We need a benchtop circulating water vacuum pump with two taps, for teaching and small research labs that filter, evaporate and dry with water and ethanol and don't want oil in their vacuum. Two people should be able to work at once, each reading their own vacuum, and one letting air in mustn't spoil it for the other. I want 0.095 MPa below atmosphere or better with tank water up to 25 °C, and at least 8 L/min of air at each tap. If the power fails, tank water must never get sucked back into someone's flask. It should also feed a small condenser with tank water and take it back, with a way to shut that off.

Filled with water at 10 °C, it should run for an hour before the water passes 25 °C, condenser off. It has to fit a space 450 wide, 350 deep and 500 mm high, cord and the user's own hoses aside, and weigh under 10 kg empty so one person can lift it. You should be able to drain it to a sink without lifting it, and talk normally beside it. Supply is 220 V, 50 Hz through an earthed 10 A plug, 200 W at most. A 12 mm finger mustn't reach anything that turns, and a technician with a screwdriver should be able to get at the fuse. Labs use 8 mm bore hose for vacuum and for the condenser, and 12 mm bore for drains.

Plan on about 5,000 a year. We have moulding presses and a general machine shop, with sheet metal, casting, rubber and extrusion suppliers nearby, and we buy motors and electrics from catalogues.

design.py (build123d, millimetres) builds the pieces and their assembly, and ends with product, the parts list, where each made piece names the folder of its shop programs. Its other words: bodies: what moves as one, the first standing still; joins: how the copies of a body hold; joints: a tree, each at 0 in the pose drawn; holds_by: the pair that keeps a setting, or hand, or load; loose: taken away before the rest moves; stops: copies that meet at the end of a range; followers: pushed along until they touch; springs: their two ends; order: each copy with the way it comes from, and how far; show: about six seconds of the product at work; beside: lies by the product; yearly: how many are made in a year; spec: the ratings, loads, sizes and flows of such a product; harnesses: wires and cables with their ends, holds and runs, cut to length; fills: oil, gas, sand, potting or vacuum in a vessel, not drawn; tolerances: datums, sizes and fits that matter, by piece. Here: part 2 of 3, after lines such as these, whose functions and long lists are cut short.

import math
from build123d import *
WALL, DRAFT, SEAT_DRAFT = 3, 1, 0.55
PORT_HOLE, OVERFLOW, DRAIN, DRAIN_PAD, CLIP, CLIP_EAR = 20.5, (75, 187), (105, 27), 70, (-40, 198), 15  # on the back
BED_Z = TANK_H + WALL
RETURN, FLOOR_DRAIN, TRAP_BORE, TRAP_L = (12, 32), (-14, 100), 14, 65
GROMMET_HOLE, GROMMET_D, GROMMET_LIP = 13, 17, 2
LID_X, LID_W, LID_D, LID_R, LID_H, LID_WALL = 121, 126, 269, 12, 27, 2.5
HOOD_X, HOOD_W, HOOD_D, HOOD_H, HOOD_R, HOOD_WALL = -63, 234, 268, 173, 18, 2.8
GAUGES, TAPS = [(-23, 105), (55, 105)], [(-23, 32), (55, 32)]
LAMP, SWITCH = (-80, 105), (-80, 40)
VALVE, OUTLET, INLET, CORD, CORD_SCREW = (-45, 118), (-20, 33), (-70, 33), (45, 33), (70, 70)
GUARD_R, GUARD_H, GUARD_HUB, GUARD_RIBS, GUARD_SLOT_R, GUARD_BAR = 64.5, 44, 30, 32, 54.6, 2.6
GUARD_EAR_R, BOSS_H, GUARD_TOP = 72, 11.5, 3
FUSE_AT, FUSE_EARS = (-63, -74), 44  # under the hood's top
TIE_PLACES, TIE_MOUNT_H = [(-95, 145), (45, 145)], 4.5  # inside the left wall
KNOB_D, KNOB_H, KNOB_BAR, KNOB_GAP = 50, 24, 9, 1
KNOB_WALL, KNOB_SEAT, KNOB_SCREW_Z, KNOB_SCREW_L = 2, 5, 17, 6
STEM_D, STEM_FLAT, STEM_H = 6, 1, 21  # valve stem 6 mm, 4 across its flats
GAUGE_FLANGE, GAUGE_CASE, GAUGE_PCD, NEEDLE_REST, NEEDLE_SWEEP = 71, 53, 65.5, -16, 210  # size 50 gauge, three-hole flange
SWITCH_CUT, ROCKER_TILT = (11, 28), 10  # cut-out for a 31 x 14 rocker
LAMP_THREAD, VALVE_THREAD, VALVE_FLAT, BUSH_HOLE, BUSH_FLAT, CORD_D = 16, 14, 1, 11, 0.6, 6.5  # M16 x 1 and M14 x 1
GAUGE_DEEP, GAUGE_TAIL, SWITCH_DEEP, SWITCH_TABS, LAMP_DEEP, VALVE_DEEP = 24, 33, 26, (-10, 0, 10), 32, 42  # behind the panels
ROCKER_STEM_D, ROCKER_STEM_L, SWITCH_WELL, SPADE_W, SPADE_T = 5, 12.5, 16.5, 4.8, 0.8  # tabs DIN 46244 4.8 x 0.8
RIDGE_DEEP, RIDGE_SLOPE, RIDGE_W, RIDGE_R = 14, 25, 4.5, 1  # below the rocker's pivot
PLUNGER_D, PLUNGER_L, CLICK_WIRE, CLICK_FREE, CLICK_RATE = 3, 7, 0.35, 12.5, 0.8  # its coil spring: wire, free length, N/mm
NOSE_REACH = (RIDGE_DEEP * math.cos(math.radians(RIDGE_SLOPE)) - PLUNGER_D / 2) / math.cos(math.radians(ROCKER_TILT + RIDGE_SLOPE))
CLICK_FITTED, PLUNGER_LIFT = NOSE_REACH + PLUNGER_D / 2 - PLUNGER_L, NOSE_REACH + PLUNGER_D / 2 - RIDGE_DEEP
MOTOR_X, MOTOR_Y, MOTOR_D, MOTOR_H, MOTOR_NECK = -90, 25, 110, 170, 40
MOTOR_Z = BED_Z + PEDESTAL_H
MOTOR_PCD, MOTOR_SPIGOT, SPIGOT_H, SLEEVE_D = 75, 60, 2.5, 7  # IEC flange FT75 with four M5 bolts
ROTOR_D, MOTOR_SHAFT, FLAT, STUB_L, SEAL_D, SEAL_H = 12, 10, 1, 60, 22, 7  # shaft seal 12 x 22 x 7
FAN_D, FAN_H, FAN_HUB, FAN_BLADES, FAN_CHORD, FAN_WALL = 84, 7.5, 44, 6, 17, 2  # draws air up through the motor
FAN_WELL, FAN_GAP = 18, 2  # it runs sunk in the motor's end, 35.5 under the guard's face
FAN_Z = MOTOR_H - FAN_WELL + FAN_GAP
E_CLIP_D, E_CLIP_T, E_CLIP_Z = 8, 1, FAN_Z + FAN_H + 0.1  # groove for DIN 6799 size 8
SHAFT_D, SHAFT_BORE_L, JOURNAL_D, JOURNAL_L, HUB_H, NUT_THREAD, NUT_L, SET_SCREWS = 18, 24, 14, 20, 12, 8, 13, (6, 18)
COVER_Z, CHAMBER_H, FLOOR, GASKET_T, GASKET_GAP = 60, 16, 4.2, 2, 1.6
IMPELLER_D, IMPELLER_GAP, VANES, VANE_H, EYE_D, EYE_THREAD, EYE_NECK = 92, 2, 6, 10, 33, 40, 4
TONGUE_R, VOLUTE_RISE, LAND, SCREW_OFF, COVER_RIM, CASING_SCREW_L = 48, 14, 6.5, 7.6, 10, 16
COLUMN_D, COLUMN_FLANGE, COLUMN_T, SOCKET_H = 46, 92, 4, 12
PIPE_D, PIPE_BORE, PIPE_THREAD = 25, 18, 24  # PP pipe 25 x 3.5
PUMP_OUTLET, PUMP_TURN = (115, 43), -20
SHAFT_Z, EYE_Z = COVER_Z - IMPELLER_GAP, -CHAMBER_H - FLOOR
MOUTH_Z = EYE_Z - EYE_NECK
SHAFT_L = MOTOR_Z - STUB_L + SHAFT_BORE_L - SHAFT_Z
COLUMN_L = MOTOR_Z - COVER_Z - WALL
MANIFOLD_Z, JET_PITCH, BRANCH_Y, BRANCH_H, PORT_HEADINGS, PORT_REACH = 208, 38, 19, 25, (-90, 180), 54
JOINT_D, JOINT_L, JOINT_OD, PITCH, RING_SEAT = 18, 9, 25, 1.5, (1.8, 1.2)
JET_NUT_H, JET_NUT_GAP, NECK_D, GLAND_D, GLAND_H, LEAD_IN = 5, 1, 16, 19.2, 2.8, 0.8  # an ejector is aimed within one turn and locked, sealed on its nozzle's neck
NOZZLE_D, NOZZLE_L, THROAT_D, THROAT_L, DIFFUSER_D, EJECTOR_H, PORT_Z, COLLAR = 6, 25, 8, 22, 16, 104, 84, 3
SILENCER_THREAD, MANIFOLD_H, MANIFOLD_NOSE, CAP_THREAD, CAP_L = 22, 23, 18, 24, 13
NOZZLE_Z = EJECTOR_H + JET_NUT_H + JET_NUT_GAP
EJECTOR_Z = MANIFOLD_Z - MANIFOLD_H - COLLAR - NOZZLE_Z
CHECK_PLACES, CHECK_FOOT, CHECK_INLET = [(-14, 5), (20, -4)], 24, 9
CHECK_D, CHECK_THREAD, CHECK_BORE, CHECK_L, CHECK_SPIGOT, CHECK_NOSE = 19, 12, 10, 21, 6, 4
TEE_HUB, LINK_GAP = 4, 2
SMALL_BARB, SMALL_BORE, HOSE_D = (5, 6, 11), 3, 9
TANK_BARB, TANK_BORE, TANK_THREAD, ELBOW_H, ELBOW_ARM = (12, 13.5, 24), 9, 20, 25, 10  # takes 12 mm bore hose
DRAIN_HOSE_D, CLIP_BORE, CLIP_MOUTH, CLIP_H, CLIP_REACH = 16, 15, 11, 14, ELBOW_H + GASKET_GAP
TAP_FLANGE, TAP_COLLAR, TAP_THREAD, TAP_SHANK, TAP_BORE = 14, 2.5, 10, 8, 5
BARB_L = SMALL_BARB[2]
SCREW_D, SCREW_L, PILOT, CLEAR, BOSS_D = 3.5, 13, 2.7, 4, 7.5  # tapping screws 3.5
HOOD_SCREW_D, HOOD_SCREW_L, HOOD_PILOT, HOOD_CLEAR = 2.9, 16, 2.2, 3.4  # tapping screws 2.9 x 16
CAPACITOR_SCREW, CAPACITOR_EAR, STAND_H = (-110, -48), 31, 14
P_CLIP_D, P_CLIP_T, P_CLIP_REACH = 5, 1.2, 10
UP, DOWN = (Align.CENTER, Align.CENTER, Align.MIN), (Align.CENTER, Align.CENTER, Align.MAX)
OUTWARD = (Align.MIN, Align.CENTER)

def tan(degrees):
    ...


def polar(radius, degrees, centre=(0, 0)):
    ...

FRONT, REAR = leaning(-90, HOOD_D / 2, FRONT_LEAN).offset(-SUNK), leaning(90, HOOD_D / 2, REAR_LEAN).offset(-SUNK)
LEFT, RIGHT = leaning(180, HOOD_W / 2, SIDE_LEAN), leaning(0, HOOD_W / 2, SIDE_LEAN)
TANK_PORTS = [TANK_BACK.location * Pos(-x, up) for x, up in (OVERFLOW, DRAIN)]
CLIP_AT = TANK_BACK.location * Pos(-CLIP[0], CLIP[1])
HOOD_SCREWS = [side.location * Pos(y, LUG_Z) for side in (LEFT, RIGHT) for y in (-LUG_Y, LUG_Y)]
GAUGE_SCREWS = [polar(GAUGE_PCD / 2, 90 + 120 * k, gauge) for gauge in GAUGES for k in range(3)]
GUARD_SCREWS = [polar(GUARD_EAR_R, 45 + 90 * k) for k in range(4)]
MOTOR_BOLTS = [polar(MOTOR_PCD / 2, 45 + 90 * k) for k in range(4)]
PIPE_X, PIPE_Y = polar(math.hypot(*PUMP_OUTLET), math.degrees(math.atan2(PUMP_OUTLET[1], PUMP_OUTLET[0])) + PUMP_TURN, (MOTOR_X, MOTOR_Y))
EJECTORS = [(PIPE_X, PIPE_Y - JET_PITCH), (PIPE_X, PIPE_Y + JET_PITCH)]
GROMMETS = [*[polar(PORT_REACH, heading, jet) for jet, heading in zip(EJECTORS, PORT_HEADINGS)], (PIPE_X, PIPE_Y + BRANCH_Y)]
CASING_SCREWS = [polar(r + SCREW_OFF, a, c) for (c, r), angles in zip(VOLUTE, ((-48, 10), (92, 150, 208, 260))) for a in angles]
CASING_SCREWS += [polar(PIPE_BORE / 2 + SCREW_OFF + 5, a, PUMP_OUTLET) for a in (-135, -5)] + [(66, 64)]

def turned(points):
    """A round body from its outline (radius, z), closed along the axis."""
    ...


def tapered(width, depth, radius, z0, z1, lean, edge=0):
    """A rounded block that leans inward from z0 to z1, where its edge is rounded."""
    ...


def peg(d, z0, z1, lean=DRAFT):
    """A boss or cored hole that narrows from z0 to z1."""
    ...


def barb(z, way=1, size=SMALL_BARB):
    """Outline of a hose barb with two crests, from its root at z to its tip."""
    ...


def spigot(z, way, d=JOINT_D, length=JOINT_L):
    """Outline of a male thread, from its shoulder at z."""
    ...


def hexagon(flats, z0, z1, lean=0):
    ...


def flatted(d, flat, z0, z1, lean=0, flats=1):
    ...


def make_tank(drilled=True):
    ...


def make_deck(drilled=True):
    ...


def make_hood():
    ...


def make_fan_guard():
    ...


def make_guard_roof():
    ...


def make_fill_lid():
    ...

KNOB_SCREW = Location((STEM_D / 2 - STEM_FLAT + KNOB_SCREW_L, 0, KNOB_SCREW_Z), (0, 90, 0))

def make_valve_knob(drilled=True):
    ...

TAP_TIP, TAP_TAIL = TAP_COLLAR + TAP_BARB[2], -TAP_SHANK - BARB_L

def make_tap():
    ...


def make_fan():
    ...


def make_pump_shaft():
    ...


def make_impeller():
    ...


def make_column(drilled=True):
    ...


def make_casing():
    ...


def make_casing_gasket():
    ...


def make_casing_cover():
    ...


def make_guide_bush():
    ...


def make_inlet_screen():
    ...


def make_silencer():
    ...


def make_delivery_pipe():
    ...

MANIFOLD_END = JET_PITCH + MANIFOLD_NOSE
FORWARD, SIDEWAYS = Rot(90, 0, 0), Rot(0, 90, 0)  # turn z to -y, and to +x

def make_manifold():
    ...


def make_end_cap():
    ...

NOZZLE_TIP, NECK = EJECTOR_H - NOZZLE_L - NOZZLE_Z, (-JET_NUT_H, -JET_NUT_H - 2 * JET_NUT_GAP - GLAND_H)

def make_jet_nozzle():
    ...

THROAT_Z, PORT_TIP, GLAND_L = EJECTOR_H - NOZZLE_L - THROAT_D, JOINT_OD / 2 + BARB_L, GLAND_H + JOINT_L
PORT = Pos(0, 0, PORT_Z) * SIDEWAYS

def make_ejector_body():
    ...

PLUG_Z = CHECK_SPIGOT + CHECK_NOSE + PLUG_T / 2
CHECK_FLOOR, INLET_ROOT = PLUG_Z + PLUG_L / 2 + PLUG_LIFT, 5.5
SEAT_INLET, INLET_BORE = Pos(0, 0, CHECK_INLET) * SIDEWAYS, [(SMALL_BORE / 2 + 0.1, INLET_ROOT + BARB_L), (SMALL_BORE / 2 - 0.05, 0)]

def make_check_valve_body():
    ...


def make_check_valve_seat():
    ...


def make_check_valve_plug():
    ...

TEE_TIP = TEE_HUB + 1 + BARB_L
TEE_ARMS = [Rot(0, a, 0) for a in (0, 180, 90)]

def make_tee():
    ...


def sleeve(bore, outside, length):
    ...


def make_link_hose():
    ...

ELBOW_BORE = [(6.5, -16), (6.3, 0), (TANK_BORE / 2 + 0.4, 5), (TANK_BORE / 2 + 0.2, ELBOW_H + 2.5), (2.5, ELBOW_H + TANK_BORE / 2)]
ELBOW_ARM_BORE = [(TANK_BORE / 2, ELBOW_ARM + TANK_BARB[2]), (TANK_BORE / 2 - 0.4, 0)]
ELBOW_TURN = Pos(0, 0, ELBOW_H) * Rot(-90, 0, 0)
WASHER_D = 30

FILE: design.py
def make_tank_elbow():
    with BuildPart() as elbow:
        add(turned([*spigot(0, -1, TANK_THREAD, 16)[::-1], (WASHER_D / 2, 0), (WASHER_D / 2, 2.5), (8.5, 3.5), (7.5, 7), (7.5, ELBOW_H + 4), (4, ELBOW_H + 7), (1, ELBOW_H + 7.5)]))
        with Locations(ELBOW_TURN):
            add(turned([(6.8, 0), (6.8, ELBOW_ARM - 1), *barb(ELBOW_ARM, 1, TANK_BARB)]))
            add(turned(ELBOW_ARM_BORE), mode=Mode.SUBTRACT)
        add(turned(ELBOW_BORE), mode=Mode.SUBTRACT)
    return elbow.part


def make_tank_washer():
    return sleeve(TANK_THREAD, WASHER_D, GASKET_T)


def make_hose_clip():
    r, mouth = CLIP_BORE / 2, CLIP_MOUTH / 2
    with BuildPart() as clip:
        with BuildSketch(Plane.XZ) as plan:
            with Locations((-6, 0)):
                Rectangle(CLIP_EAR + 12, WALL, align=Align.MIN)
            Rectangle(WALL + 1, CLIP_REACH, align=(Align.CENTER, Align.MIN))
            with Locations((0, CLIP_REACH)):
                Circle(r + 2)
                Circle(r, mode=Mode.SUBTRACT)
                Polygon((-mouth, 0), (mouth, 0), (mouth, 6.3), (mouth + 3, 10.5), (-mouth - 3, 10.5), (-mouth, 6.3), align=None, mode=Mode.SUBTRACT)
        extrude(amount=CLIP_H / 2, both=True, taper=0.6)
        with Locations((CLIP_EAR, 0)):
            Cylinder(1.7, 3 * WALL, mode=Mode.SUBTRACT)
    return clip.part


# ---- Bought units
MOTOR_TABS = Rot(0, 0, 235) * Pos(MOTOR_D / 2 + 8, 0, MOTOR_NECK + 25) * SIDEWAYS  # terminal board
MOTOR_EARTH = Location((-MOTOR_D / 2 - 2, 0, MOTOR_NECK + 20), (0, -90, 0))
MOTOR_EYE = Rot(0, 0, 205) * Pos(MOTOR_D / 2 - 2, 0, MOTOR_NECK + 60) * SIDEWAYS  # for a cable tie


def make_motor():
    r, floor = MOTOR_D / 2, MOTOR_H - FAN_WELL
    with BuildPart() as motor:
        add(turned([(MOTOR_SPIGOT / 2, -SPIGOT_H), (MOTOR_SPIGOT / 2, 0), (49, 0), (49, 8), (30, 8), (30, MOTOR_NECK - 8), (r, MOTOR_NECK), (r, MOTOR_NECK + 30), (r - 2, MOTOR_NECK + 30),
                    (r - 2, MOTOR_H - 35), (r, MOTOR_H - 35), (r, MOTOR_H - 2), (r - 2, MOTOR_H)]))
        add([peg(FAN_D + 2 * FAN_GAP, floor, MOTOR_H, 0), peg(SEAL_D, -SPIGOT_H, SEAL_H - SPIGOT_H, 0)], mode=Mode.SUBTRACT)
        with Locations((0, 0, MOTOR_H - 16)), PolarLocations(r - 4.5, 4, 22 + 45):  # pockets for the tie bolts
            with Locations((3, 0)):
                Box(16, 11, 16, align=UP, mode=Mode.SUBTRACT)
            add(hexagon(7, 0, 4))
        with Locations((0, 0, MOTOR_NECK - 8)), PolarLocations(36, 8):  # air ways of the open frame
            Cylinder(7, MOTOR_H, align=UP, mode=Mode.SUBTRACT)
        with Locations(MOTOR_TABS):
            Box(20, 44, 14, align=DOWN)
            with GridLocations(0, 10, 1, 4):
                Box(4.8, 0.8, 7, align=UP)
        with Locations(MOTOR_EYE):
            Box(4, 10, 10)
            with Locations((0, 0, 1.5)):
                Box(4, 5, 2, align=UP, mode=Mode.SUBTRACT)
        with Locations(*MOTOR_BOLTS):
            Cylinder(2.5, 8, align=UP, mode=Mode.SUBTRACT)
        with Locations(MOTOR_EARTH):
            Cylinder(6, 4, align=DOWN)
            Cylinder(2, 9, align=DOWN, mode=Mode.SUBTRACT)
        Cylinder(ROTOR_D / 2 + 0.05, 3 * MOTOR_H, mode=Mode.SUBTRACT)
    return motor.part


def make_motor_shaft():
    with BuildPart() as shaft:
        add(peg(ROTOR_D, SHAFT_BORE_L - STUB_L, FAN_Z, 0))
        add(flatted(MOTOR_SHAFT, FLAT, -STUB_L, SHAFT_BORE_L - STUB_L))
        add(flatted(MOTOR_SHAFT, FLAT, FAN_Z, E_CLIP_Z + E_CLIP_T + 2))
        with Locations((0, 0, E_CLIP_Z)):
            add(sleeve(E_CLIP_D, 2 * MOTOR_SHAFT, E_CLIP_T + 0.05), mode=Mode.SUBTRACT)
    return shaft.part


def make_lip_seal():
    r, out = ROTOR_D / 2, SEAL_D / 2
    with BuildPart() as seal:
        with BuildSketch(Plane.XZ):
            Polygon((r + 1.5, 0), (r + 1.4, -2), (r - 0.2, -5), (r + 1.6, -6.6), (r + 2.4, -6), (r + 2.4, -2), (out - 1.6, -2), (out - 1.6, -SEAL_H), (out + 0.1, -SEAL_H), (out + 0.1, 0), align=None)
        revolve(axis=Axis.Z)
    return seal.part


def make_gauge_case():
    with BuildPart() as case:
        add(turned([(GAUGE_CASE / 2, -GAUGE_DEEP), (GAUGE_CASE / 2, 0), (GAUGE_FLANGE / 2, 0), (GAUGE_FLANGE / 2, 1.2)]))
        add(peg(GAUGE_CASE - 2, 1.2, -1.5, 0), mode=Mode.SUBTRACT)
        with PolarLocations(GAUGE_PCD / 2, 3, 90):
            Cylinder(1.7, 4, mode=Mode.SUBTRACT)
    return case.part


GAUGE_ELBOW, GAUGE_ROOT = Pos(0, 0, -GAUGE_TAIL) * FORWARD, 5


def make_gauge_stem():
    with BuildPart() as stem:  # its bore leads to the Bourdon tube
        with Locations((0, 0, -GAUGE_DEEP)):
            Box(2 * GAUGE_ROOT, 2 * GAUGE_ROOT, GAUGE_TAIL - GAUGE_DEEP + GAUGE_ROOT, align=DOWN)
        with Locations(GAUGE_ELBOW):
            add(turned(barb(GAUGE_ROOT)))
            Cylinder(SMALL_BORE / 2, GAUGE_ROOT + BARB_L, align=UP, mode=Mode.SUBTRACT)
        add(peg(SMALL_BORE + 0.5, -GAUGE_TAIL - 2, -GAUGE_DEEP - 1, 0), mode=Mode.SUBTRACT)
    return stem.part


def make_gauge_bezel():
    with BuildPart() as bezel:
        add(turned([(29.5, 1.2), (29.5, 4), (28, 6), (26, 6)]))
        add(peg(GAUGE_CASE - 2, 1.2, 6, 0), mode=Mode.SUBTRACT)
    return bezel.part


def make_gauge_window():
    return peg(GAUGE_CASE - 2, 4, 5.5, 0)


def make_gauge_dial():
    with BuildPart() as dial:
        with BuildSketch(Plane.XY.offset(-1.5)):
            Circle(GAUGE_CASE / 2 - 1)
            for count, length, width in ((51, 2, 0.3), (11, 4, 0.6)):
                with PolarLocations(22.5 - length / 2, count, NEEDLE_REST, NEEDLE_SWEEP, endpoint=True):
                    Rectangle(length, width, mode=Mode.SUBTRACT)
            Circle(1.05, mode=Mode.SUBTRACT)
        extrude(amount=0.5)
    return dial.part


def make_gauge_needle():
    with BuildPart() as needle:
        with BuildSketch(Plane.XY.offset(0.5)):
            Circle(2.8)
            Polygon((22, -0.3), (22, 0.3), (-4, 1.1), (-10, 3), (-10, -3), (-4, -1.1), align=None)
        extrude(amount=0.5)
        add(peg(2, -1.5, 1.6, 0))
    return needle.part


def make_switch_housing():
    wide, long = SWITCH_CUT
    back, stop = SWITCH_TABS[0] - SPADE_T / 2, ROCKER_STEM_D / 2 / math.cos(math.radians(ROCKER_TILT))
    with BuildPart() as housing:
        add(tapered(wide + 3.5, long + 3.5, 1, 0, 2, 15))
        Box(wide - 0.2, long - 0.2, SWITCH_DEEP - 8, align=DOWN)
        with BuildSketch(Plane.YZ):  # snap wedges
            Polygon((long / 2 - 0.2, -HOOD_WALL), (long / 2 + 0.6, -HOOD_WALL - 0.3), (long / 2 - 0.2, -10), align=None)
            mirror(about=Plane.YZ)
        extrude(amount=2.5, both=True)
        with Locations((0, 0, -5)):
            Box(wide - 1.8, long - 5, 8, align=UP, mode=Mode.SUBTRACT)
        with BuildSketch(Plane.YZ):  # the well; at off, the rocker's stem lies on its sloping end
            Polygon((back, 0), (back, -SWITCH_WELL), (stop + SWITCH_WELL * tan(ROCKER_TILT), -SWITCH_WELL), (stop, 0), align=None)
        extrude(amount=(wide - 1.8) / 2, both=True, mode=Mode.SUBTRACT)
        Cylinder(0.65, wide - 0.8, rotation=(0, 90, 0), mode=Mode.SUBTRACT)
        with Locations(*[(0, y) for y in SWITCH_TABS[:2]]):  # live contact and blade sit fast in these slots
            Box(SPADE_W, SPADE_T, SWITCH_DEEP, align=DOWN, mode=Mode.SUBTRACT)
        with Locations((0, SWITCH_TABS[2], -SWITCH_DEEP)):
            Box(SPADE_W, SPADE_T, 8, align=UP)
    return housing.part


def make_switch_rocker():
    wide, r = SWITCH_CUT[0] - 2.2, SWITCH_CUT[1] / 2 - 2.8
    with BuildPart() as rocker:
        with BuildSketch(Plane.YZ):
            Circle(r)
            Polygon((-r, -2), (r, -2), (r, 5.5), (0, 3.5), (-r, 5.5), align=None, mode=Mode.INTERSECT)
        extrude(amount=wide / 2, both=True)
        Cylinder(0.6, wide + 1.3, rotation=(0, 90, 0))
        Cylinder(ROCKER_STEM_D / 2, ROCKER_STEM_L, align=DOWN)  # the stem, bored for spring and plunger
        Cylinder(PLUNGER_D / 2 + 0.1, ROCKER_STEM_L, align=DOWN, mode=Mode.SUBTRACT)
    return rocker.part


def make_switch_spring():
    return sleeve(PLUNGER_D - 2 * CLICK_WIRE, PLUNGER_D, CLICK_FITTED)


def make_switch_plunger():
    r = PLUNGER_D / 2
    with BuildPart() as plunger:  # the moving contact, silvered and greased
        Cylinder(r, PLUNGER_L - r, align=DOWN)
        with Locations((0, 0, r - PLUNGER_L)):
            Sphere(r, rotation=(0, 90, 0))
    return plunger.part


def make_switch_contact_blade():
    half, eave = RIDGE_W / 2, -RIDGE_DEEP - RIDGE_W / 2 * tan(RIDGE_SLOPE)
    with BuildPart() as blade:  # the middle tab, with a ridged head that stands on the well's floor
        with BuildSketch(Plane.YZ) as head:
            Polygon((-half, -SWITCH_WELL), (half, -SWITCH_WELL), (half, eave), (0, -RIDGE_DEEP), (-half, eave), align=None)
            fillet(head.vertices().sort_by(Axis.Y)[-1], RIDGE_R)
        extrude(amount=SPADE_W / 2, both=True)
        with Locations((0, 0, -SWITCH_WELL)):
            Box(SPADE_W, SPADE_T, SWITCH_DEEP - SWITCH_WELL, align=DOWN)
    return blade.part


def make_switch_live_contact():
    y, z = polar(NOSE_REACH, -90 - ROCKER_TILT)  # the middle of the plunger's nose at on
    with BuildPart() as contact:  # the lower tab, bent toward the plunger
        with BuildLine(Plane.YZ):
            FilletPolyline((SWITCH_TABS[0], -SWITCH_DEEP), (SWITCH_TABS[0], z), (y - PLUNGER_D / 2, z), radius=1.5 * SPADE_T)
        with BuildSketch(Pos(0, SWITCH_TABS[0], -SWITCH_DEEP)):
            Rectangle(SPADE_W, SPADE_T)
        sweep()
    return contact.part


def make_lamp_body():
    with BuildPart() as body:
        add(turned([(11, 2), (11, 0), (LAMP_THREAD / 2, 0), (LAMP_THREAD / 2, -14), (7, -14), (7, 8 - LAMP_DEEP)]))
        with Locations((0, -4, -LAMP_DEEP), (0, 4, -LAMP_DEEP)):
            Box(4.8, 0.8, 8, align=UP)
    return body.part


def make_lamp_lens():
    with BuildPart() as lens:
        add(peg(21, 2, 13, 3))
        fillet(lens.edges().group_by(Axis.Z)[-1], 7)
    return lens.part


VALVE_SIDE = Pos(0, 0, -VALVE_DEEP) * FORWARD
VALVE_TAIL = 11


def make_valve_body():
    with BuildPart() as body:
        add(flatted(VALVE_THREAD, VALVE_FLAT, -HOOD_WALL, 5, flats=2))
        add(turned([(10, -HOOD_WALL), (10, -7), (6, -7), (6, 9 - VALVE_DEEP), (9, 9 - VALVE_DEEP), (9, -VALVE_DEEP - 9), *barb(-VALVE_DEEP - VALVE_TAIL, -1)]))
        with Locations(VALVE_SIDE):
            add(turned([(4, 0), (4, VALVE_TAIL), *barb(VALVE_TAIL)]))
            Cylinder(SMALL_BORE / 2, VALVE_TAIL + BARB_L, align=UP, mode=Mode.SUBTRACT)
        with Locations((0, 0, -VALVE_DEEP)):
            Sphere(6.04, mode=Mode.SUBTRACT)
            Cylinder(SMALL_BORE / 2, VALVE_TAIL + BARB_L, align=DOWN, mode=Mode.SUBTRACT)
            Cylinder(STEM_D / 2 + 0.04, 2 * VALVE_DEEP, align=UP, mode=Mode.SUBTRACT)
    return body.part


def make_valve_ball():
    with BuildPart() as ball:
        add(peg(STEM_D, -VALVE_DEEP, 5, 0))
        add(flatted(STEM_D, STEM_FLAT, 5, STEM_H, flats=2))
        with Locations((0, 0, -VALVE_DEEP)):
            Sphere(6)
            add(peg(SMALL_BORE, 2, -7, 0), mode=Mode.SUBTRACT)
            Cylinder(SMALL_BORE / 2, 7, rotation=(0, -90, 0), align=UP, mode=Mode.SUBTRACT)
    return ball.part


def make_cord_bushing():
    r = BUSH_HOLE / 2
    with BuildPart() as bushing:
        add(turned([(r - 0.05, 0), (r - 0.05, -HOOD_WALL), (r + 0.7, -HOOD_WALL), (r - 0.8, -9)]))
        Box(BUSH_HOLE - 2 * BUSH_FLAT - 0.1, 20, 20, mode=Mode.INTERSECT)
        add(turned([(r, 3), (r + 1, 2), (r + 1, 0)]))
        Cylinder(CORD_D / 2, 20, mode=Mode.SUBTRACT)
    return bushing.part


P_CLIP_Z, P_CLIP_LEGS = P_CLIP_D / 2 + P_CLIP_T, 2 * P_CLIP_T


def make_p_clip():
    with BuildPart() as clip:
        with BuildSketch(Plane.XZ):
            with Locations((P_CLIP_REACH, P_CLIP_Z)):
                Circle(P_CLIP_Z)
            with Locations((-4, 0)):
                Rectangle(P_CLIP_REACH + 4, P_CLIP_LEGS, align=Align.MIN)
            with Locations((P_CLIP_REACH, P_CLIP_Z)):
                Circle(P_CLIP_D / 2, mode=Mode.SUBTRACT)
        extrude(amount=4, both=True)
        Cylinder(1.7, 3 * P_CLIP_LEGS, mode=Mode.SUBTRACT)
    return clip.part


def make_tie_mount():
    with BuildPart() as mount:
        Box(19, 19, 1.5, align=UP)
        Box(8, 5, TIE_MOUNT_H, align=UP)
        with Locations((0, 0, 1.5)):
            Box(4.5, 5, 1.8, align=UP, mode=Mode.SUBTRACT)
    return mount.part


def make_grommet():
    r, lip = GROMMET_HOLE / 2, GROMMET_D / 2
    with BuildPart() as grommet:
        add(turned([(lip - 1, GROMMET_LIP), (lip, 0), (r, 0), (r, -WALL), (r + 0.8, -WALL), (r - 1, -WALL - GROMMET_LIP)]))
        Cylinder(HOSE_D / 2, 4 * WALL, mode=Mode.SUBTRACT)
    return grommet.part


CLAMP_W = 6


def make_hose_clamp():
    with BuildPart() as clamp:  # a spring band with two ears for the pliers; it squeezes a cooling hose on its barb
        with BuildSketch():
            Circle(HOSE_D / 2 + 0.7)
            with PolarLocations(HOSE_D / 2, 2, -30, 60, endpoint=True):
                Rectangle(5, 0.7, align=OUTWARD)
            Circle(HOSE_D / 2, mode=Mode.SUBTRACT)
        extrude(amount=CLAMP_W / 2, both=True)
    return clamp.part


FUSE_PITCH, FUSE_W, FUSE_BORES = 10, 22, 5


def make_fuse_block():
    with BuildPart() as block:
        Box(FUSE_EARS - 12, FUSE_W, 14, align=UP)
        with Locations((-FUSE_PITCH, 0, 14)):
            Box(9, FUSE_W + 2, 10, align=UP)  # the fuse's carrier
        with Locations((0, 0, FUSE_BORES)), GridLocations(FUSE_PITCH, FUSE_W, 3, 2):
            Cylinder(1.8, 10, rotation=(90, 0, 0), mode=Mode.SUBTRACT)
        Box(FUSE_EARS + 10, 10, WALL, align=UP)
        with GridLocations(FUSE_EARS, 0, 2, 1):
            Cylinder(CLEAR / 2, 8, mode=Mode.SUBTRACT)
    return block.part


def make_capacitor():
    with BuildPart() as capacitor:
        with Locations((-CAPACITOR_EAR, 0)):
            Box(50, 37, 25, align=UP)
        fillet(capacitor.edges().filter_by(Axis.Y), 1)
        Box(12, 12, 2.5, align=UP)
        Cylinder(2.15, 6, mode=Mode.SUBTRACT)
    return capacitor.part


PLUG_BODY = 52


def make_mains_plug():
    with BuildPart() as plug:
        add(tapered(34, 32, 9, 0, 28, 12, 3))
        add(peg(13, 28, PLUG_BODY, 4))
        with Locations(Location((0, 9), 90), Location((-7, -4), 60), Location((7, -4), 120)):
            Box(6.3, 1.5, 18, align=DOWN)
    return plug.part


def pan_screw(d, length, head, high, point=0.5):
    with BuildPart() as screw:
        add(turned([(d / 2 - min(point, 0.4 * d), -length), (d / 2, point - length), (d / 2, 0), (head / 2, 0), (head / 2, 0.5 * high), (0.3 * head, high)]))
        with Locations((0, 0, high)):
            Box(0.55 * head, 0.2 * d, high, mode=Mode.SUBTRACT)
            Box(0.2 * d, 0.55 * head, high, mode=Mode.SUBTRACT)
    return screw.part


def socket_screw(d, length, key, head=0):
    with BuildPart() as screw:
        Cylinder(d / 2, length, align=DOWN)
        if head:
            Cylinder(head / 2, d, align=UP)
        top = d if head else 0
        add(hexagon(key, top - d / 2, top), mode=Mode.SUBTRACT)
    return screw.part


def nut(d, flats, high):
    with BuildPart() as body:
        add(hexagon(flats, 0, high))
        Cylinder(d / 2, high, align=UP, mode=Mode.SUBTRACT)
    return body.part


def lock_nut(d, flats, high, overall):
    with BuildPart() as body:
        add(hexagon(flats, 0, high))
        add(turned([(0.47 * flats, high), (0.4 * flats, overall)]))
        Cylinder(d / 2, overall, align=UP, mode=Mode.SUBTRACT)
    return body.part


LOCK_WASHER_T = 0.5


def make_lock_washer():
    with BuildPart() as washer:
        add(sleeve(4.3, 8, LOCK_WASHER_T))
        with PolarLocations(4, 11):
            Box(1.8, 0.8, 2, mode=Mode.SUBTRACT)
    return washer.part


def make_e_clip():
    with BuildPart() as clip:
        add(sleeve(E_CLIP_D, 2 * E_CLIP_D, E_CLIP_T))
        Box(E_CLIP_D, 7, 3 * E_CLIP_T, align=(Align.MIN, Align.CENTER, Align.CENTER), mode=Mode.SUBTRACT)
    return clip.part


def o_ring(bore, cord):
    with BuildPart() as ring:
        Torus((bore + cord) / 2, cord / 2)
    return ring.part


# ---- Places in the product
FLIP = Rot(180, 0, 0)
BEHIND = Pos(0, 0, -HOOD_WALL) * FLIP  # from a panel's face to its back
HOOD = Pos(HOOD_X, 0, BED_Z)
PUMP = Location((MOTOR_X, MOTOR_Y, COVER_Z), PUMP_TURN)
MOTOR = Pos(MOTOR_X, MOTOR_Y, MOTOR_Z)
SHAFT = Pos(MOTOR_X, MOTOR_Y, SHAFT_Z)
GUARD = Pos(MOTOR_X, MOTOR_Y, BED_Z + HOOD_H)
MANIFOLD = Location((PIPE_X, PIPE_Y, MANIFOLD_Z), 180)
CAP = MANIFOLD * Pos(0, -MANIFOLD_END) * Rot(-90, 0, 0)
JETS = [Location((x, y, EJECTOR_Z), heading) for (x, y), heading in zip(EJECTORS, PORT_HEADINGS)]
CHECKS = [Location((x, y, BED_Z + CHECK_FOOT), -90) * FLIP for x, y in CHECK_PLACES]
ELBOWS = [port * Pos(0, 0, GASKET_GAP) * Rot(0, 0, turn) for port, turn in zip(TANK_PORTS, (180, -90))]
CAPACITOR = Pos(*CAPACITOR_SCREW, BED_Z + STAND_H)
FUSE = HOOD * Pos(*FUSE_AT, HOOD_H - HOOD_WALL - BOSS_H) * FLIP
PLUG = Location((110, 345, 16), (0, -90, 0)) * Rot(0, 0, 90)


def front(place):
    return HOOD * FRONT.location * Pos(*place)


def rear(place):
    return HOOD * REAR.location * Pos(*place)


BARBS = [front(p) for p in TAPS] + [rear(OUTLET), rear(INLET)]
TEES = [at * Pos(0, 0, TAP_TAIL - LINK_GAP - TEE_TIP) * Rot(0, 0, 90) for at in BARBS[:2]]
COOLING_VALVE = rear(VALVE)
ROCKER = front(SWITCH) * Rot(ROCKER_TILT, 0, 0)
PLUNGER = ROCKER * Pos(0, 0, -CLICK_FITTED)
P_CLIPS = [rear(CORD_SCREW) * BEHIND, front(GAUGE_SCREWS[1]) * BEHIND * Rot(0, 0, 180)]
TIE_MOUNTS = [HOOD * LEFT.location * Pos(*p) * BEHIND for p in TIE_PLACES]
SMALL_SCREWS = [(front(p), 1.2, HOOD_WALL + P_CLIP_LEGS * (k == 1)) for k, p in enumerate(GAUGE_SCREWS)]  # place, head, nut
SMALL_SCREWS += [(rear(CORD_SCREW), 0, HOOD_WALL + P_CLIP_LEGS), (CLIP_AT * Pos(CLIP_EAR, 0), WALL, WALL)]
TAP_ROOTS = [at * Pos(0, 0, -TAP_SHANK) * FLIP for at in BARBS]
WATER_BARBS = {  # the roots of the cooling loop's barbs, in the order of its flow
    "branch": MANIFOLD * Pos(0, -BRANCH_Y, BRANCH_H), "valve in": COOLING_VALVE * Pos(0, 0, -VALVE_DEEP - VALVE_TAIL) * FLIP, "valve out": COOLING_VALVE * VALVE_SIDE * Pos(0, 0, VALVE_TAIL),
    "outlet": TAP_ROOTS[2], "inlet": TAP_ROOTS[3], "return": Pos(*RETURN, BED_Z)}

if __name__ == "__main__":
    tap, tapping, tee, link = make_tap(), pan_screw(SCREW_D, SCREW_L, 6.6, 2.9, 2.8), make_tee(), make_link_hose()
    seat, flange = RING_SEAT[1] / 2, -WALL - COLUMN_T
    assembly = Compound(children=[
        Location() * make_tank(),  # Tank-1
        Pos(0, 0, BED_Z) * make_deck(),  # Deck-1
        HOOD * make_hood(),  # Hood-1
        GUARD * make_fan_guard(),  # Fan guard-1
        GUARD * make_guard_roof(),  # Guard roof-1
        GUARD * Pos(0, 0, GUARD_H + HOOD_WALL) * tapping,  # Roof screw-1
        Pos(LID_X, 0, BED_Z) * make_fill_lid(),  # Fill lid-1
        MOTOR * make_motor(),  # Motor-1
        MOTOR * make_motor_shaft(),  # Motor shaft-1
        MOTOR * Pos(0, 0, SEAL_H - SPIGOT_H) * make_lip_seal(),  # Lip seal-1
        MOTOR * Pos(0, 0, FAN_Z) * make_fan(),  # Fan-1

        MOTOR * Pos(0, 0, E_CLIP_Z) * make_e_clip(),  # Fan clip-1
        SHAFT * make_pump_shaft(),  # Pump shaft-1
        *[SHAFT * Pos(MOTOR_SHAFT / 2 - FLAT + 5, 0, SHAFT_L - z) * SIDEWAYS * socket_screw(4, 5, 2) for z in SET_SCREWS],  # Set screw
        SHAFT * make_impeller(),  # Impeller-1
        SHAFT * Pos(0, 0, -HUB_H) * FLIP * sleeve(8.4, 16, 1.6),  # Impeller washer-1
        SHAFT * Pos(0, 0, -HUB_H - 1.6) * FLIP * lock_nut(NUT_THREAD, 13, 6.8, 9.2),  # Impeller nut-1
        MOTOR * Pos(0, 0, -COLUMN_L) * make_column(),  # Column-1
        *[MOTOR * Pos(*p, flange) * sleeve(5.3, SLEEVE_D, -flange) for p in MOTOR_BOLTS],  # Motor sleeve
        *[MOTOR * Pos(*p, flange) * FLIP * sleeve(5.3, 10, 1) for p in MOTOR_BOLTS],  # Motor washer
        *[MOTOR * Pos(*p, flange - 1) * FLIP * sleeve(5.3, 10, 0.5) for p in MOTOR_BOLTS],  # Motor spring washer
        *[MOTOR * Pos(*p, flange - 1.5) * FLIP * socket_screw(5, 16, 4, 8.5) for p in MOTOR_BOLTS],  # Motor bolt
        PUMP * make_casing_cover(),  # Casing cover-1
        PUMP * make_guide_bush(),  # Guide bush-1
        PUMP * Pos(0, 0, -(GASKET_T + GASKET_GAP) / 2) * make_casing_gasket(),  # Casing gasket-1
        PUMP * make_casing(),  # Casing-1
        *[PUMP * Pos(*p, -GASKET_GAP - WALL) * FLIP * pan_screw(SCREW_D, CASING_SCREW_L, 6.6, 2.9, 2.8) for p in CASING_SCREWS],  # Casing screw
        PUMP * Pos(0, 0, MOUTH_Z) * make_inlet_screen(),  # Inlet screen-1
        PUMP * Pos(*PUMP_OUTLET, WALL) * make_delivery_pipe(),  # Delivery pipe-1
        MANIFOLD * make_manifold(),  # Manifold-1
        CAP * make_end_cap(),  # End cap-1
        CAP * Pos(0, 0, -seat) * o_ring(CAP_THREAD, 1.5),  # Cap O-ring-1
        *[jet * Pos(0, 0, NOZZLE_Z) * make_jet_nozzle() for jet in JETS],  # Jet nozzle
        *[jet * Pos(0, 0, NOZZLE_Z + COLLAR + seat) * o_ring(JOINT_D, 1.5) for jet in JETS],  # Joint O-ring
        *[jet * Pos(0, 0, EJECTOR_H) * nut(JOINT_D, 24, JET_NUT_H) for jet in JETS],  # Jet nut
        *[jet * Pos(0, 0, EJECTOR_H - GLAND_H / 2) * o_ring(NECK_D - 0.5, 2) for jet in JETS],  # Neck O-ring
        *[jet * make_ejector_body() for jet in JETS],  # Ejector body
        *[jet * Pos(0, 0, JOINT_L) * make_silencer() for jet in JETS],  # Silencer
        *[Pos(*p, BED_Z) * make_grommet() for p in GROMMETS],  # Grommet
        *[at * make_check_valve_body() for at in CHECKS],  # Check valve body
        *[at * make_check_valve_seat() for at in CHECKS],  # Check valve seat
        *[at * Pos(0, 0, -PLUG_Z) * make_check_valve_plug() for at in CHECKS],  # Check valve plug
        *[at * Pos(0, 0, -seat) * o_ring(CHECK_THREAD, 1.5) for at in CHECKS],  # Check valve O-ring
        *[at * Pos(0, 0, CHECK_FOOT + WALL) * tapping for at in CHECKS],  # Check valve screw
        *[at * Pos(0, 0, TEE_TIP - BARB_L + 1) * link for at in TEES],  # Link hose
        *[at * Pos(0, 0, CLAMP_W / 2 + 1) * make_hose_clamp() for at in WATER_BARBS.values()],  # Hose clamp
        *[at * tee for at in TEES],  # Tee
        *[at * tap for at in BARBS],  # Tap
        *[at * BEHIND * nut(TAP_THREAD, 14, 3) for at in BARBS],  # Tap nut
        *[front(p) * make_gauge_case() for p in GAUGES],  # Gauge case
        *[front(p) * make_gauge_stem() for p in GAUGES],  # Gauge stem
        *[front(p) * make_gauge_bezel() for p in GAUGES],  # Gauge bezel
        *[front(p) * make_gauge_window() for p in GAUGES],  # Gauge window
        *[front(p) * make_gauge_dial() for p in GAUGES],  # Gauge dial
        *[front(p) * Rot(0, 0, NEEDLE_REST) * make_gauge_needle() for p in GAUGES],  # Gauge needle
        front(SWITCH) * make_switch_housing(),  # Switch housing-1
        ROCKER * make_switch_rocker(),  # Switch rocker-1
        PLUNGER * make_switch_spring(),  # Switch spring-1
        PLUNGER * make_switch_plunger(),  # Switch plunger-1
        front(SWITCH) * make_switch_contact_blade(),  # Switch contact blade-1
        front(SWITCH) * make_switch_live_contact(),  # Switch live contact-1
        front(LAMP) * make_lamp_body(),  # Lamp body-1
        front(LAMP) * make_lamp_lens(),  # Lamp lens-1
        front(LAMP) * BEHIND * nut(LAMP_THREAD, 19, 2.5),  # Lamp nut-1
        COOLING_VALVE * make_valve_body(),  # Cooling valve-1
        COOLING_VALVE * make_valve_ball(),  # Cooling valve ball-1
        COOLING_VALVE * nut(VALVE_THREAD, 17, 2.5),  # Valve nut-1
        COOLING_VALVE * Pos(0, 0, KNOB_GAP) * make_valve_knob(),  # Valve knob-1
        COOLING_VALVE * Pos(0, 0, KNOB_GAP) * KNOB_SCREW * socket_screw(3, KNOB_SCREW_L, 1.5),  # Knob screw-1
        rear(CORD) * make_cord_bushing(),  # Cord bushing-1
        *[at * make_p_clip() for at in P_CLIPS],  # Cable clip
        *[at * make_tie_mount() for at in TIE_MOUNTS],  # Tie mount
        FUSE * make_fuse_block(),  # Fuse block-1
        *[FUSE * Pos(side * FUSE_EARS / 2, 0, WALL) * tapping for side in (-1, 1)],  # Fuse block screw
        CAPACITOR * make_capacitor(),  # Capacitor-1
        CAPACITOR * Pos(0, 0, 2.5) * tapping,  # Capacitor screw-1
        MOTOR * MOTOR_EARTH * make_lock_washer(),  # Earth lock washer-1
        MOTOR * MOTOR_EARTH * Pos(0, 0, LOCK_WASHER_T + 0.8) * pan_screw(4, 8, 8, 3.1),  # Earth screw-1
        PLUG * make_mains_plug(),  # Mains plug-1
        *[at * Pos(0, 0, head) * pan_screw(3, 12, 5.6, 2.4) for at, head, _ in SMALL_SCREWS],  # Small screw
        *[at * Pos(0, 0, -grip) * FLIP * lock_nut(3, 5.5, 2.4, 4) for at, _, grip in SMALL_SCREWS],  # Small nut
        *[GUARD * Pos(*p, -HOOD_WALL - BOSS_H - 2.5) * FLIP * tapping for p in GUARD_SCREWS],  # Guard screw
        *[HOOD * at * pan_screw(HOOD_SCREW_D, HOOD_SCREW_L, 5.5, 2.4, 2.3) for at in HOOD_SCREWS],  # Hood screw
        *[at * make_tank_elbow() for at in ELBOWS],  # Tank elbow
        *[at * Pos(0, 0, (GASKET_GAP - GASKET_T) / 2) * make_tank_washer() for at in TANK_PORTS],  # Tank washer
        *[at * Pos(0, 0, -WALL) * FLIP * nut(TANK_THREAD, 26, 6) for at in TANK_PORTS],  # Tank nut
        CLIP_AT * make_hose_clip(),  # Hose clip-1
    ])


def made(material, finish, *names, **more):
    return {name: {"folder": name.lower().replace(" ", "_"), "material": material, "finish": finish, **more} for name in names}


def unit(sold_as, *parts):
    """The pieces of a bought unit: (name, material, finish, grams, threads...)."""
    return {name: {"bought": sold_as, "material": material, "finish": finish, "grams": grams, **({"threads": threads} if threads else {})} for name, material, finish, grams, *threads in parts}


def thread(male, d, pitch, z0, z1, at=Location()):
    return {"male": male, "d": d, "pitch": pitch, "from": point(at, 0, 0, z0), "to": point(at, 0, 0, z1)}


def point(at, x=0, y=0, z=0):
    return [round(v, 3) for v in (at * Pos(x, y, z)).position]


def way(at, x=0, y=0, z=1):
    return point(Rot(*at.orientation), x, y, z)


def copies(name, count):
    return [f"{name}-{k + 1}" for k in range(count)]


def put(names, source=(0, 0, 1), travel=40):
    return {"put": [names] if isinstance(names, str) else names, "from": source, "travel": travel}


THREADS = {
    "Manifold": [*[thread(False, JOINT_D, PITCH, RING_SEAT[1] - MANIFOLD_H, JOINT_L + 1 - MANIFOLD_H, Pos(0, y)) for y in (-JET_PITCH, JET_PITCH)],
                 thread(True, CAP_THREAD, PITCH, MANIFOLD_END, MANIFOLD_END + JOINT_L, FORWARD)],
    "End cap": [thread(False, CAP_THREAD, PITCH, -RING_SEAT[1], -JOINT_L - 1)],
    "Jet nozzle": [thread(True, JOINT_D, PITCH, *ends) for ends in ((COLLAR, COLLAR + JOINT_L), (0, NECK[0]), (NECK[1], NECK[1] - JOINT_L + 1))],
    "Ejector body": [thread(False, JOINT_D, PITCH, EJECTOR_H - GLAND_H, EJECTOR_H - GLAND_L - 1), thread(True, SILENCER_THREAD, PITCH, JOINT_L, 0)],
    "Silencer": [thread(False, SILENCER_THREAD, PITCH, 0, -JOINT_L - 0.5)],
    "Inlet screen": [thread(False, EYE_THREAD, PITCH, 0, -JOINT_L - 0.5)],
    "Casing": [thread(True, EYE_THREAD, PITCH, MOUTH_Z, MOUTH_Z - JOINT_L)],
    "Casing cover": [thread(False, PIPE_THREAD, PITCH, WALL + SOCKET_H, WALL, Pos(*PUMP_OUTLET))],
    "Delivery pipe": [thread(True, PIPE_THREAD, PITCH, 0, SOCKET_H)],
    "Check valve body": [thread(False, CHECK_THREAD, 1, -RING_SEAT[1], -CHECK_SPIGOT - 0.5)],
    "Check valve seat": [thread(True, CHECK_THREAD, 1, 0, -CHECK_SPIGOT)],
    "Tank elbow": [thread(True, TANK_THREAD, PITCH, -2, -16)],
    "Tap": [thread(True, TAP_THREAD, 1, -2, -TAP_SHANK)],
}
WHITE, NATURAL, STAINLESS = "#f4f3ef plastic", "#e4e2d8 plastic", "stainless steel"
PIECES = {
    **made("PP", "#0336a0 plastic", "Tank"),
    **made("PP", WHITE, "Deck", "Fill lid", "Tank elbow", "Hose clip"),
    **made("ABS V0", WHITE, "Hood", "Fan guard", "Guard roof"),
    **made("ABS", WHITE, "Valve knob"),
    **made("PP", NATURAL, "Fan", "Inlet screen", "Delivery pipe", "Manifold", "End cap", "Jet nozzle", "Ejector body", "Silencer",
           "Check valve body", "Check valve seat", "Tee"),
    **made("PP-GF30", "grey plastic", "Column", "Casing cover", "Casing", "Impeller"),
    **made("PTFE", "white plastic", "Guide bush"),
    **made("stainless steel 316", STAINLESS, "Pump shaft"),
    **made("brass C360", "brass", "Tap"),
    **made("rubber EPDM", "black rubber", "Casing gasket", "Tank washer"),
    **made("rubber FKM", "black rubber", "Check valve plug"),
    **made("rubber FKM", "black rubber", "Link hose", tube=HOSE_D),
    **unit("open capacitor-run pump motor 220 V 180 W, 2800 rpm, flange FT75, two 10 mm shaft ends, with thermal protector",
           ("Motor", "aluminium", "grey paint", 4300, *[thread(False, 5, 0.8, 0, 8, Pos(*p)) for p in MOTOR_BOLTS], thread(False, 4, 0.7, 0, -9, MOTOR_EARTH)), ("Motor shaft", "stainless steel", STAINLESS, 150)),
    **unit("rotary shaft seal 12 x 22 x 7, FKM", ("Lip seal", "rubber FKM", "black rubber", 4)),
    **unit("flanged vacuum gauge 50, -0.1 to 0 MPa, back elbow with hose tail 5 mm", ("Gauge case", "steel", "#26242a paint", 83), ("Gauge stem", "brass", "brass", 12), ("Gauge bezel", "steel", "chrome", 10),
           ("Gauge window", "acrylic", "clear", 4), ("Gauge dial", "aluminium", "#e6e4f2 paint", 3), ("Gauge needle", "aluminium", "black paint", 0.3)),
    **unit(f"lit rocker switch 31 x 14, 1-pole, 15 A, 250 V, 4.5 N, spring {CLICK_RATE} N/mm, free length {CLICK_FREE}", ("Switch housing", "pa66", "black plastic", 4.2), ("Switch rocker", "pc", "red plastic", 1.5),
           ("Switch spring", "spring steel", "steel", 0.1), ("Switch plunger", "brass", "silver", 0.4), ("Switch contact blade", "brass", "silver", 0.7), ("Switch live contact", "brass", "silver", 0.6)),
    **unit("signal lamp 16 mm, neon, 220 V AC, red", ("Lamp body", "pa6", "chrome", 6, thread(True, LAMP_THREAD, 1, 0, -14)), ("Lamp lens", "pc", "#b80f2e plastic", 2)),
    **unit("panel-mount angle ball valve, quarter turn, neck with two flats, hose tails 5 mm, 6 bar", ("Cooling valve", "PP", NATURAL, 12, thread(True, VALVE_THREAD, 1, 5, -HOOD_WALL)), ("Cooling valve ball", "stainless steel", STAINLESS, 16)),
    **unit("strain relief bushing, hole 11 x 9.8, round cord 6.5", ("Cord bushing", "pa6", WHITE, 1)),
    **unit("nylon P-clip 5 mm, 8 wide, M3", ("Cable clip", "pa6", WHITE, 0.5)),
    **unit("self-adhesive cable tie mount 19 x 19, nylon", ("Tie mount", "pa66", WHITE, 0.7)),
    **unit("push-in rubber grommet for a 13 mm hole, 13 x 9, 3 mm panel", ("Grommet", "rubber EPDM", "black rubber", 1)),
    **unit("spring band hose clamp 9 mm, 6 wide, stainless", ("Hose clamp", "stainless spring steel 301", STAINLESS, 1.2)),
    **unit("round spacer M5 x 7, bore 5.3, outside 7, stainless", ("Motor sleeve", "stainless steel 304", STAINLESS, 0.9)),
    **unit("PP lock nut M18x1.5, hexagon 24", ("Jet nut", "PP", NATURAL, 1.2, thread(False, JOINT_D, PITCH, 0, JET_NUT_H))),
    **unit("fused terminal block, 3 poles, 250 V, with fuse 5 x 20 T3.15 A", ("Fuse block", "pa66", "white plastic", 14)),
    **unit("motor run capacitor 6 uF 450 V, 50 x 37 x 25, leads", ("Capacitor", "abs filled with film and resin", "black plastic", 60)),
    **unit("moulded mains plug, three flat pins, 10 A 250 V", ("Mains plug", "pvc", WHITE, 40)),
    **unit("thin panel nut M10x1, hexagon 14, 3 thick, brass", ("Tap nut", "brass", "nickel", 2.5, thread(False, TAP_THREAD, 1, 0, 3))),
    **unit("thin panel nut M14x1, hexagon 17, 2.5 thick, brass", ("Valve nut", "brass", "nickel", 2, thread(False, VALVE_THREAD, 1, 0, 2.5))),
    **unit("thin panel nut M16x1, hexagon 19, 2.5 thick, brass", ("Lamp nut", "brass", "nickel", 2.4, thread(False, LAMP_THREAD, 1, 0, 2.5))),
    **unit("toothed lock washer DIN 6798 A M4", ("Earth lock washer", "spring steel", "zinc steel", 0.1)),
    **unit("nylon lock nut M20x1.5, hexagon 26", ("Tank nut", "pa6", WHITE, 2, thread(False, TANK_THREAD, PITCH, 0, 6))),
    **{name: {"bought": size, "material": "stainless steel 304", "finish": STAINLESS} for name, size in {
        "Set screw": "ISO4026 M4x5", "Knob screw": "ISO4026 M3x6", "Fan clip": "DIN6799 8", "Impeller washer": "ISO7089 M8", "Impeller nut": "ISO7040 M8",
        "Motor washer": "ISO7089 M5", "Motor spring washer": "DIN137 M5", "Motor bolt": "ISO4762 M5x16", "Earth screw": "ISO7045 M4x8", "Small screw": "ISO7045 M3x12", "Small nut": "ISO10511 M3",
        "Hood screw": "TAPPING 2.9x16", "Casing screw": "TAPPING 3.5x16", **dict.fromkeys(("Capacitor screw", "Guard screw", "Roof screw", "Fuse block screw", "Check valve screw"), "TAPPING 3.5x13")}.items()},
    **{name: {"bought": size, "material": "rubber FKM", "finish": "black rubber"} for name, size in {"Neck O-ring": "ORING 15.5x2", "Joint O-ring": "ORING 18x1.5", "Cap O-ring": "ORING 24x1.5", "Check valve O-ring": "ORING 12x1.5"}.items()},
}
for name, threads in THREADS.items():
    PIECES[name]["threads"] = threads
PIECES["Pump shaft"]["threads"] = [thread(True, NUT_THREAD, 1.25, -HUB_H - 1.5, -HUB_H - NUT_L)]

ABOVE, BELOW, OUT_FRONT, OUT_REAR, OUT_TANK = (0, 0, 1), (0, 0, -1), way(front((0, 0))), way(rear((0, 0))), way(CLIP_AT)
IN_FRONT, IN_REAR, IN_TANK = ([-v for v in out] for out in (OUT_FRONT, OUT_REAR, OUT_TANK))


def end(on, by, at, **more):
    """A harness end at a place whose z points the way the wire or hose leaves."""
    return {"on": on, "by": by, "at": point(at), "out": way(at), **more}


def tail(on, root):
    """A hose's end, pushed on up to the root of its barb."""
    return end(on, "fitting", root)


def hose_run(name, after, a, b, *route, **more):
    return {"name": name, "after": after, "ends": {"a": a, "b": b}, "runs": [["a", *route, "b"]], "cables": [{"kind": "black rubber hose", "d": HOSE_D, "from": "a", "to": "b"}], **more}


def water(on, name):
    return tail(on, WATER_BARBS[name])


def tie(on, at, along):
    return {"tie": on, "at": at, "along": along}


def clipped(k):
    return {"by": f"Cable clip-{k}", "at": point(P_CLIPS[k - 1], P_CLIP_REACH, 0, P_CLIP_Z), "along": way(P_CLIPS[k - 1], 0, 1, 0)}


TEE_RUN, TEE_BRANCH = ([tail(f"Tee-{k}", at * arm * Pos(0, 0, TEE_TIP - BARB_L)) for k, at in enumerate(TEES, 1)] for arm in TEE_ARMS[1:])
GAUGE_TAILS = [tail(f"Gauge stem-{k}", front(p) * GAUGE_ELBOW * Pos(0, 0, GAUGE_ROOT)) for k, p in enumerate(GAUGES, 1)]
CHECK_IN = [tail(f"Check valve seat-{k}", at * SEAT_INLET * Pos(0, 0, INLET_ROOT)) for k, at in enumerate(CHECKS, 1)]
CHECK_OUT = [tail(f"Check valve body-{k}", at * Pos(0, 0, -CHECK_L) * FLIP) for k, at in enumerate(CHECKS, 1)]
JET_PORTS = [tail(f"Ejector body-{k}", jet * PORT * Pos(0, 0, PORT_TIP - BARB_L)) for k, jet in enumerate(JETS, 1)]
THROUGH = [{"deck": {"by": f"Grommet-{k}", "at": [*p, BED_Z - WALL / 2], "along": BELOW}} for k, p in enumerate(GROMMETS[:2], 1)]
HOSES = [  # those between deck and hood are long enough to lift the hood over the motor
    hose_run("Gauge I hose", "Tee-2", TEE_BRANCH[0], GAUGE_TAILS[0], 64),
    hose_run("Gauge II hose", "Tee-2", TEE_BRANCH[1], GAUGE_TAILS[1], 64),
    hose_run("Cooling outlet hose", "Valve knob-1", water("Cooling valve-1", "valve out"), water("Tap-3", "outlet"), 110),
    hose_run("Jet I hose", "Check valve body-2", CHECK_OUT[0], JET_PORTS[1], 165, [-17, 35, 318], "deck", 99, holds=THROUGH[1]),
    hose_run("Jet II hose", "Check valve body-2", CHECK_OUT[1], JET_PORTS[0], 165, [26, -35, 318], "deck", 99, holds=THROUGH[0]),
    hose_run("Tap I hose", "Earth screw-1", TEE_RUN[0], CHECK_IN[0], 320, [-84, -47, 295], [-55, -52, 357], [-24, -50, 295]),
    hose_run("Tap II hose", "Earth screw-1", TEE_RUN[1], CHECK_IN[1], 300, [-5, -20, 280], [3, -52, 315], [12, -85, 280]),
    hose_run("Cooling feed hose", "Earth screw-1", water("Manifold-1", "branch"), water("Cooling valve-1", "valve in"), 380, [33, 43, 330], [32, 5, 370], [8, -32, 372], [-18, 10, 355]),
    hose_run("Cooling return hose", "Earth screw-1", water("Tap-4", "inlet"), water("Deck-1", "return"), 310, [9, 84, 300], [10, 56, 365], [12, 30, 300]),
    {"name": "Drain hose", "after": "Small nut-8",  # its open end stands above the overflow; unclipped and lowered, it drains the tank down to the port
     "ends": {"a": tail("Tank elbow-2", ELBOWS[1] * ELBOW_TURN * Pos(0, 0, ELBOW_ARM)), "b": {"by": "open", "at": point(CLIP_AT, y=25, z=CLIP_REACH), "out": way(CLIP_AT, 0, -1, 0)}},
     "holds": {"clip": {"by": "Hose clip-1", "at": point(CLIP_AT, z=CLIP_REACH), "along": way(CLIP_AT, 0, 1, 0)}},
     "runs": [["a", 280, [-15, 145, 50], "clip", 25, "b"]], "cables": [{"kind": "white silicone hose 16x12", "d": DRAIN_HOSE_D, "from": "a", "to": "b"}]},
]
FUSE_IN, FUSE_OUT = (FUSE * Pos(0, side * FUSE_W / 2, FUSE_BORES) * Rot(-90 * side, 0, 0) for side in (-1, 1))
CORD_AT, ALONG_Y = rear(CORD), [0, -1, 0]
CORD_COIL = [[*polar(95 - 2.2 * k, 90 + 45 * k, (0, 250)), 4] for k in range(19)]  # lies on the bench behind the tank
CORES = (("L", "brown"), ("N", "blue"), ("PE", "green-yellow"))
WALL_TIES = [tie(f"Tie mount-{k}", point(at, z=TIE_MOUNT_H + 3), ALONG_Y) for k, at in enumerate(TIE_MOUNTS, 1)]


def sleeved(*runs):
    """A second insulation keeps the mains from the gauges, taps and screws, which have no earth."""
    return [{"via": via, "cover": "white sleeve"} for via in runs]


WIRING = [
    {"name": "Mains cord", "after": "Small nut-7",
     "ends": {"plug": end("Mains plug-1", "mould", PLUG * Pos(0, 0, PLUG_BODY)), "jacket": {"by": "strip", "at": point(CORD_AT, z=-18), "along": IN_REAR},
              "block": end("Fuse block-1", "ferrule", FUSE_IN * Pos(-FUSE_PITCH / 2, 0), row=way(FUSE, 1, 0, 0), pitch=FUSE_PITCH), "earth": end("Fuse block-1", "ferrule", FUSE_IN * Pos(FUSE_PITCH, 0))},
     "holds": {"bushing": {"by": "Cord bushing-1", "at": point(CORD_AT, z=-3), "along": IN_REAR}, "clip": clipped(1), "rear tie": WALL_TIES[0], "front tie": WALL_TIES[1]},
     "runs": [["plug", 1500, *CORD_COIL, [-75, 215, 40], [-108, 190, 230], "bushing", 15, "jacket"], *sleeved(["jacket", 65, "clip", 95, "rear tie", 142, "front tie"]), ["front tie", 42, "block"], ["front tie", 60, "earth"]],
     "cables": [{"kind": "3x0.75 white mains cable", "d": CORD_D, "colour": "white", "from": "plug", "to": "jacket", "cores": [[net, str(k), str(k), colour, 1.5] for k, (net, colour) in enumerate(CORES, 1)]}],
     "wires": [[net, f"jacket.{k}", "earth.1" if net == "PE" else f"block.{k}", f"0.75 mm2 {colour}", 1.5] for k, (net, colour) in enumerate(CORES, 1)]},
    {"name": "Loom", "after": "Earth screw-1",
     "ends": {"block": end("Fuse block-1", "ferrule", FUSE_OUT, row=way(FUSE, 1, 0, 0), pitch=FUSE_PITCH),
              "switch": end("Switch housing-1", "spade 4.8", front(SWITCH) * Pos(0, 0, -SWITCH_DEEP) * FLIP, row=way(front(SWITCH), 0, 1, 0), pitch=SWITCH_TABS[2]),
              "lamp": end("Lamp body-1", "spade 4.8", front(LAMP) * Pos(0, 0, -LAMP_DEEP) * FLIP, row=way(front(LAMP), 0, 1, 0), pitch=8),
              "motor": end("Motor-1", "spade 4.8", MOTOR * MOTOR_TABS * Pos(0, -10, 7), row=way(MOTOR_TABS, 0, 1, 0), pitch=10),
              "earth": {"on": "Earth screw-1", "by": "ring M4", "at": point(MOTOR * MOTOR_EARTH, z=LOCK_WASHER_T), "out": ABOVE, "row": way(MOTOR_EARTH)}},
     "holds": {"fork": {"at": [-124, -102, 345], "along": BELOW}, "clip": clipped(2), "eye": tie("Motor-1", point(MOTOR * MOTOR_EYE, z=8), way(MOTOR_EYE, 0, 1, 0))},
     "runs": [*sleeved(["block", 46, "fork"], ["fork", 60, "lamp"], ["fork", 100, "switch"], ["fork", 33, "clip"], ["clip", 380, [-150, -60, 285], [-163, 20, 280], [-158, 70, 315], "eye"]),  # the last is the loop that lets the hood off
              ["eye", 60, "earth"], ["eye", 70, "motor"]],
     "wires": [["L fused", "block.1", "switch.1", "0.75 mm2 brown", 1.5], ["L switched", "switch.2", "motor.1", "0.75 mm2 red", 1.5], ["L switched", "switch.2", "lamp.1", "0.5 mm2 red", 0.1],
               ["N", "block.2", "lamp.2", "0.75 mm2 blue", 1.5], ["N", "lamp.2", "switch.3", "0.75 mm2 blue", 1.5], ["N", "switch.3", "motor.2", "0.75 mm2 blue", 1.5], ["PE", "block.3", "earth.1", "0.75 mm2 green-yellow"]]},
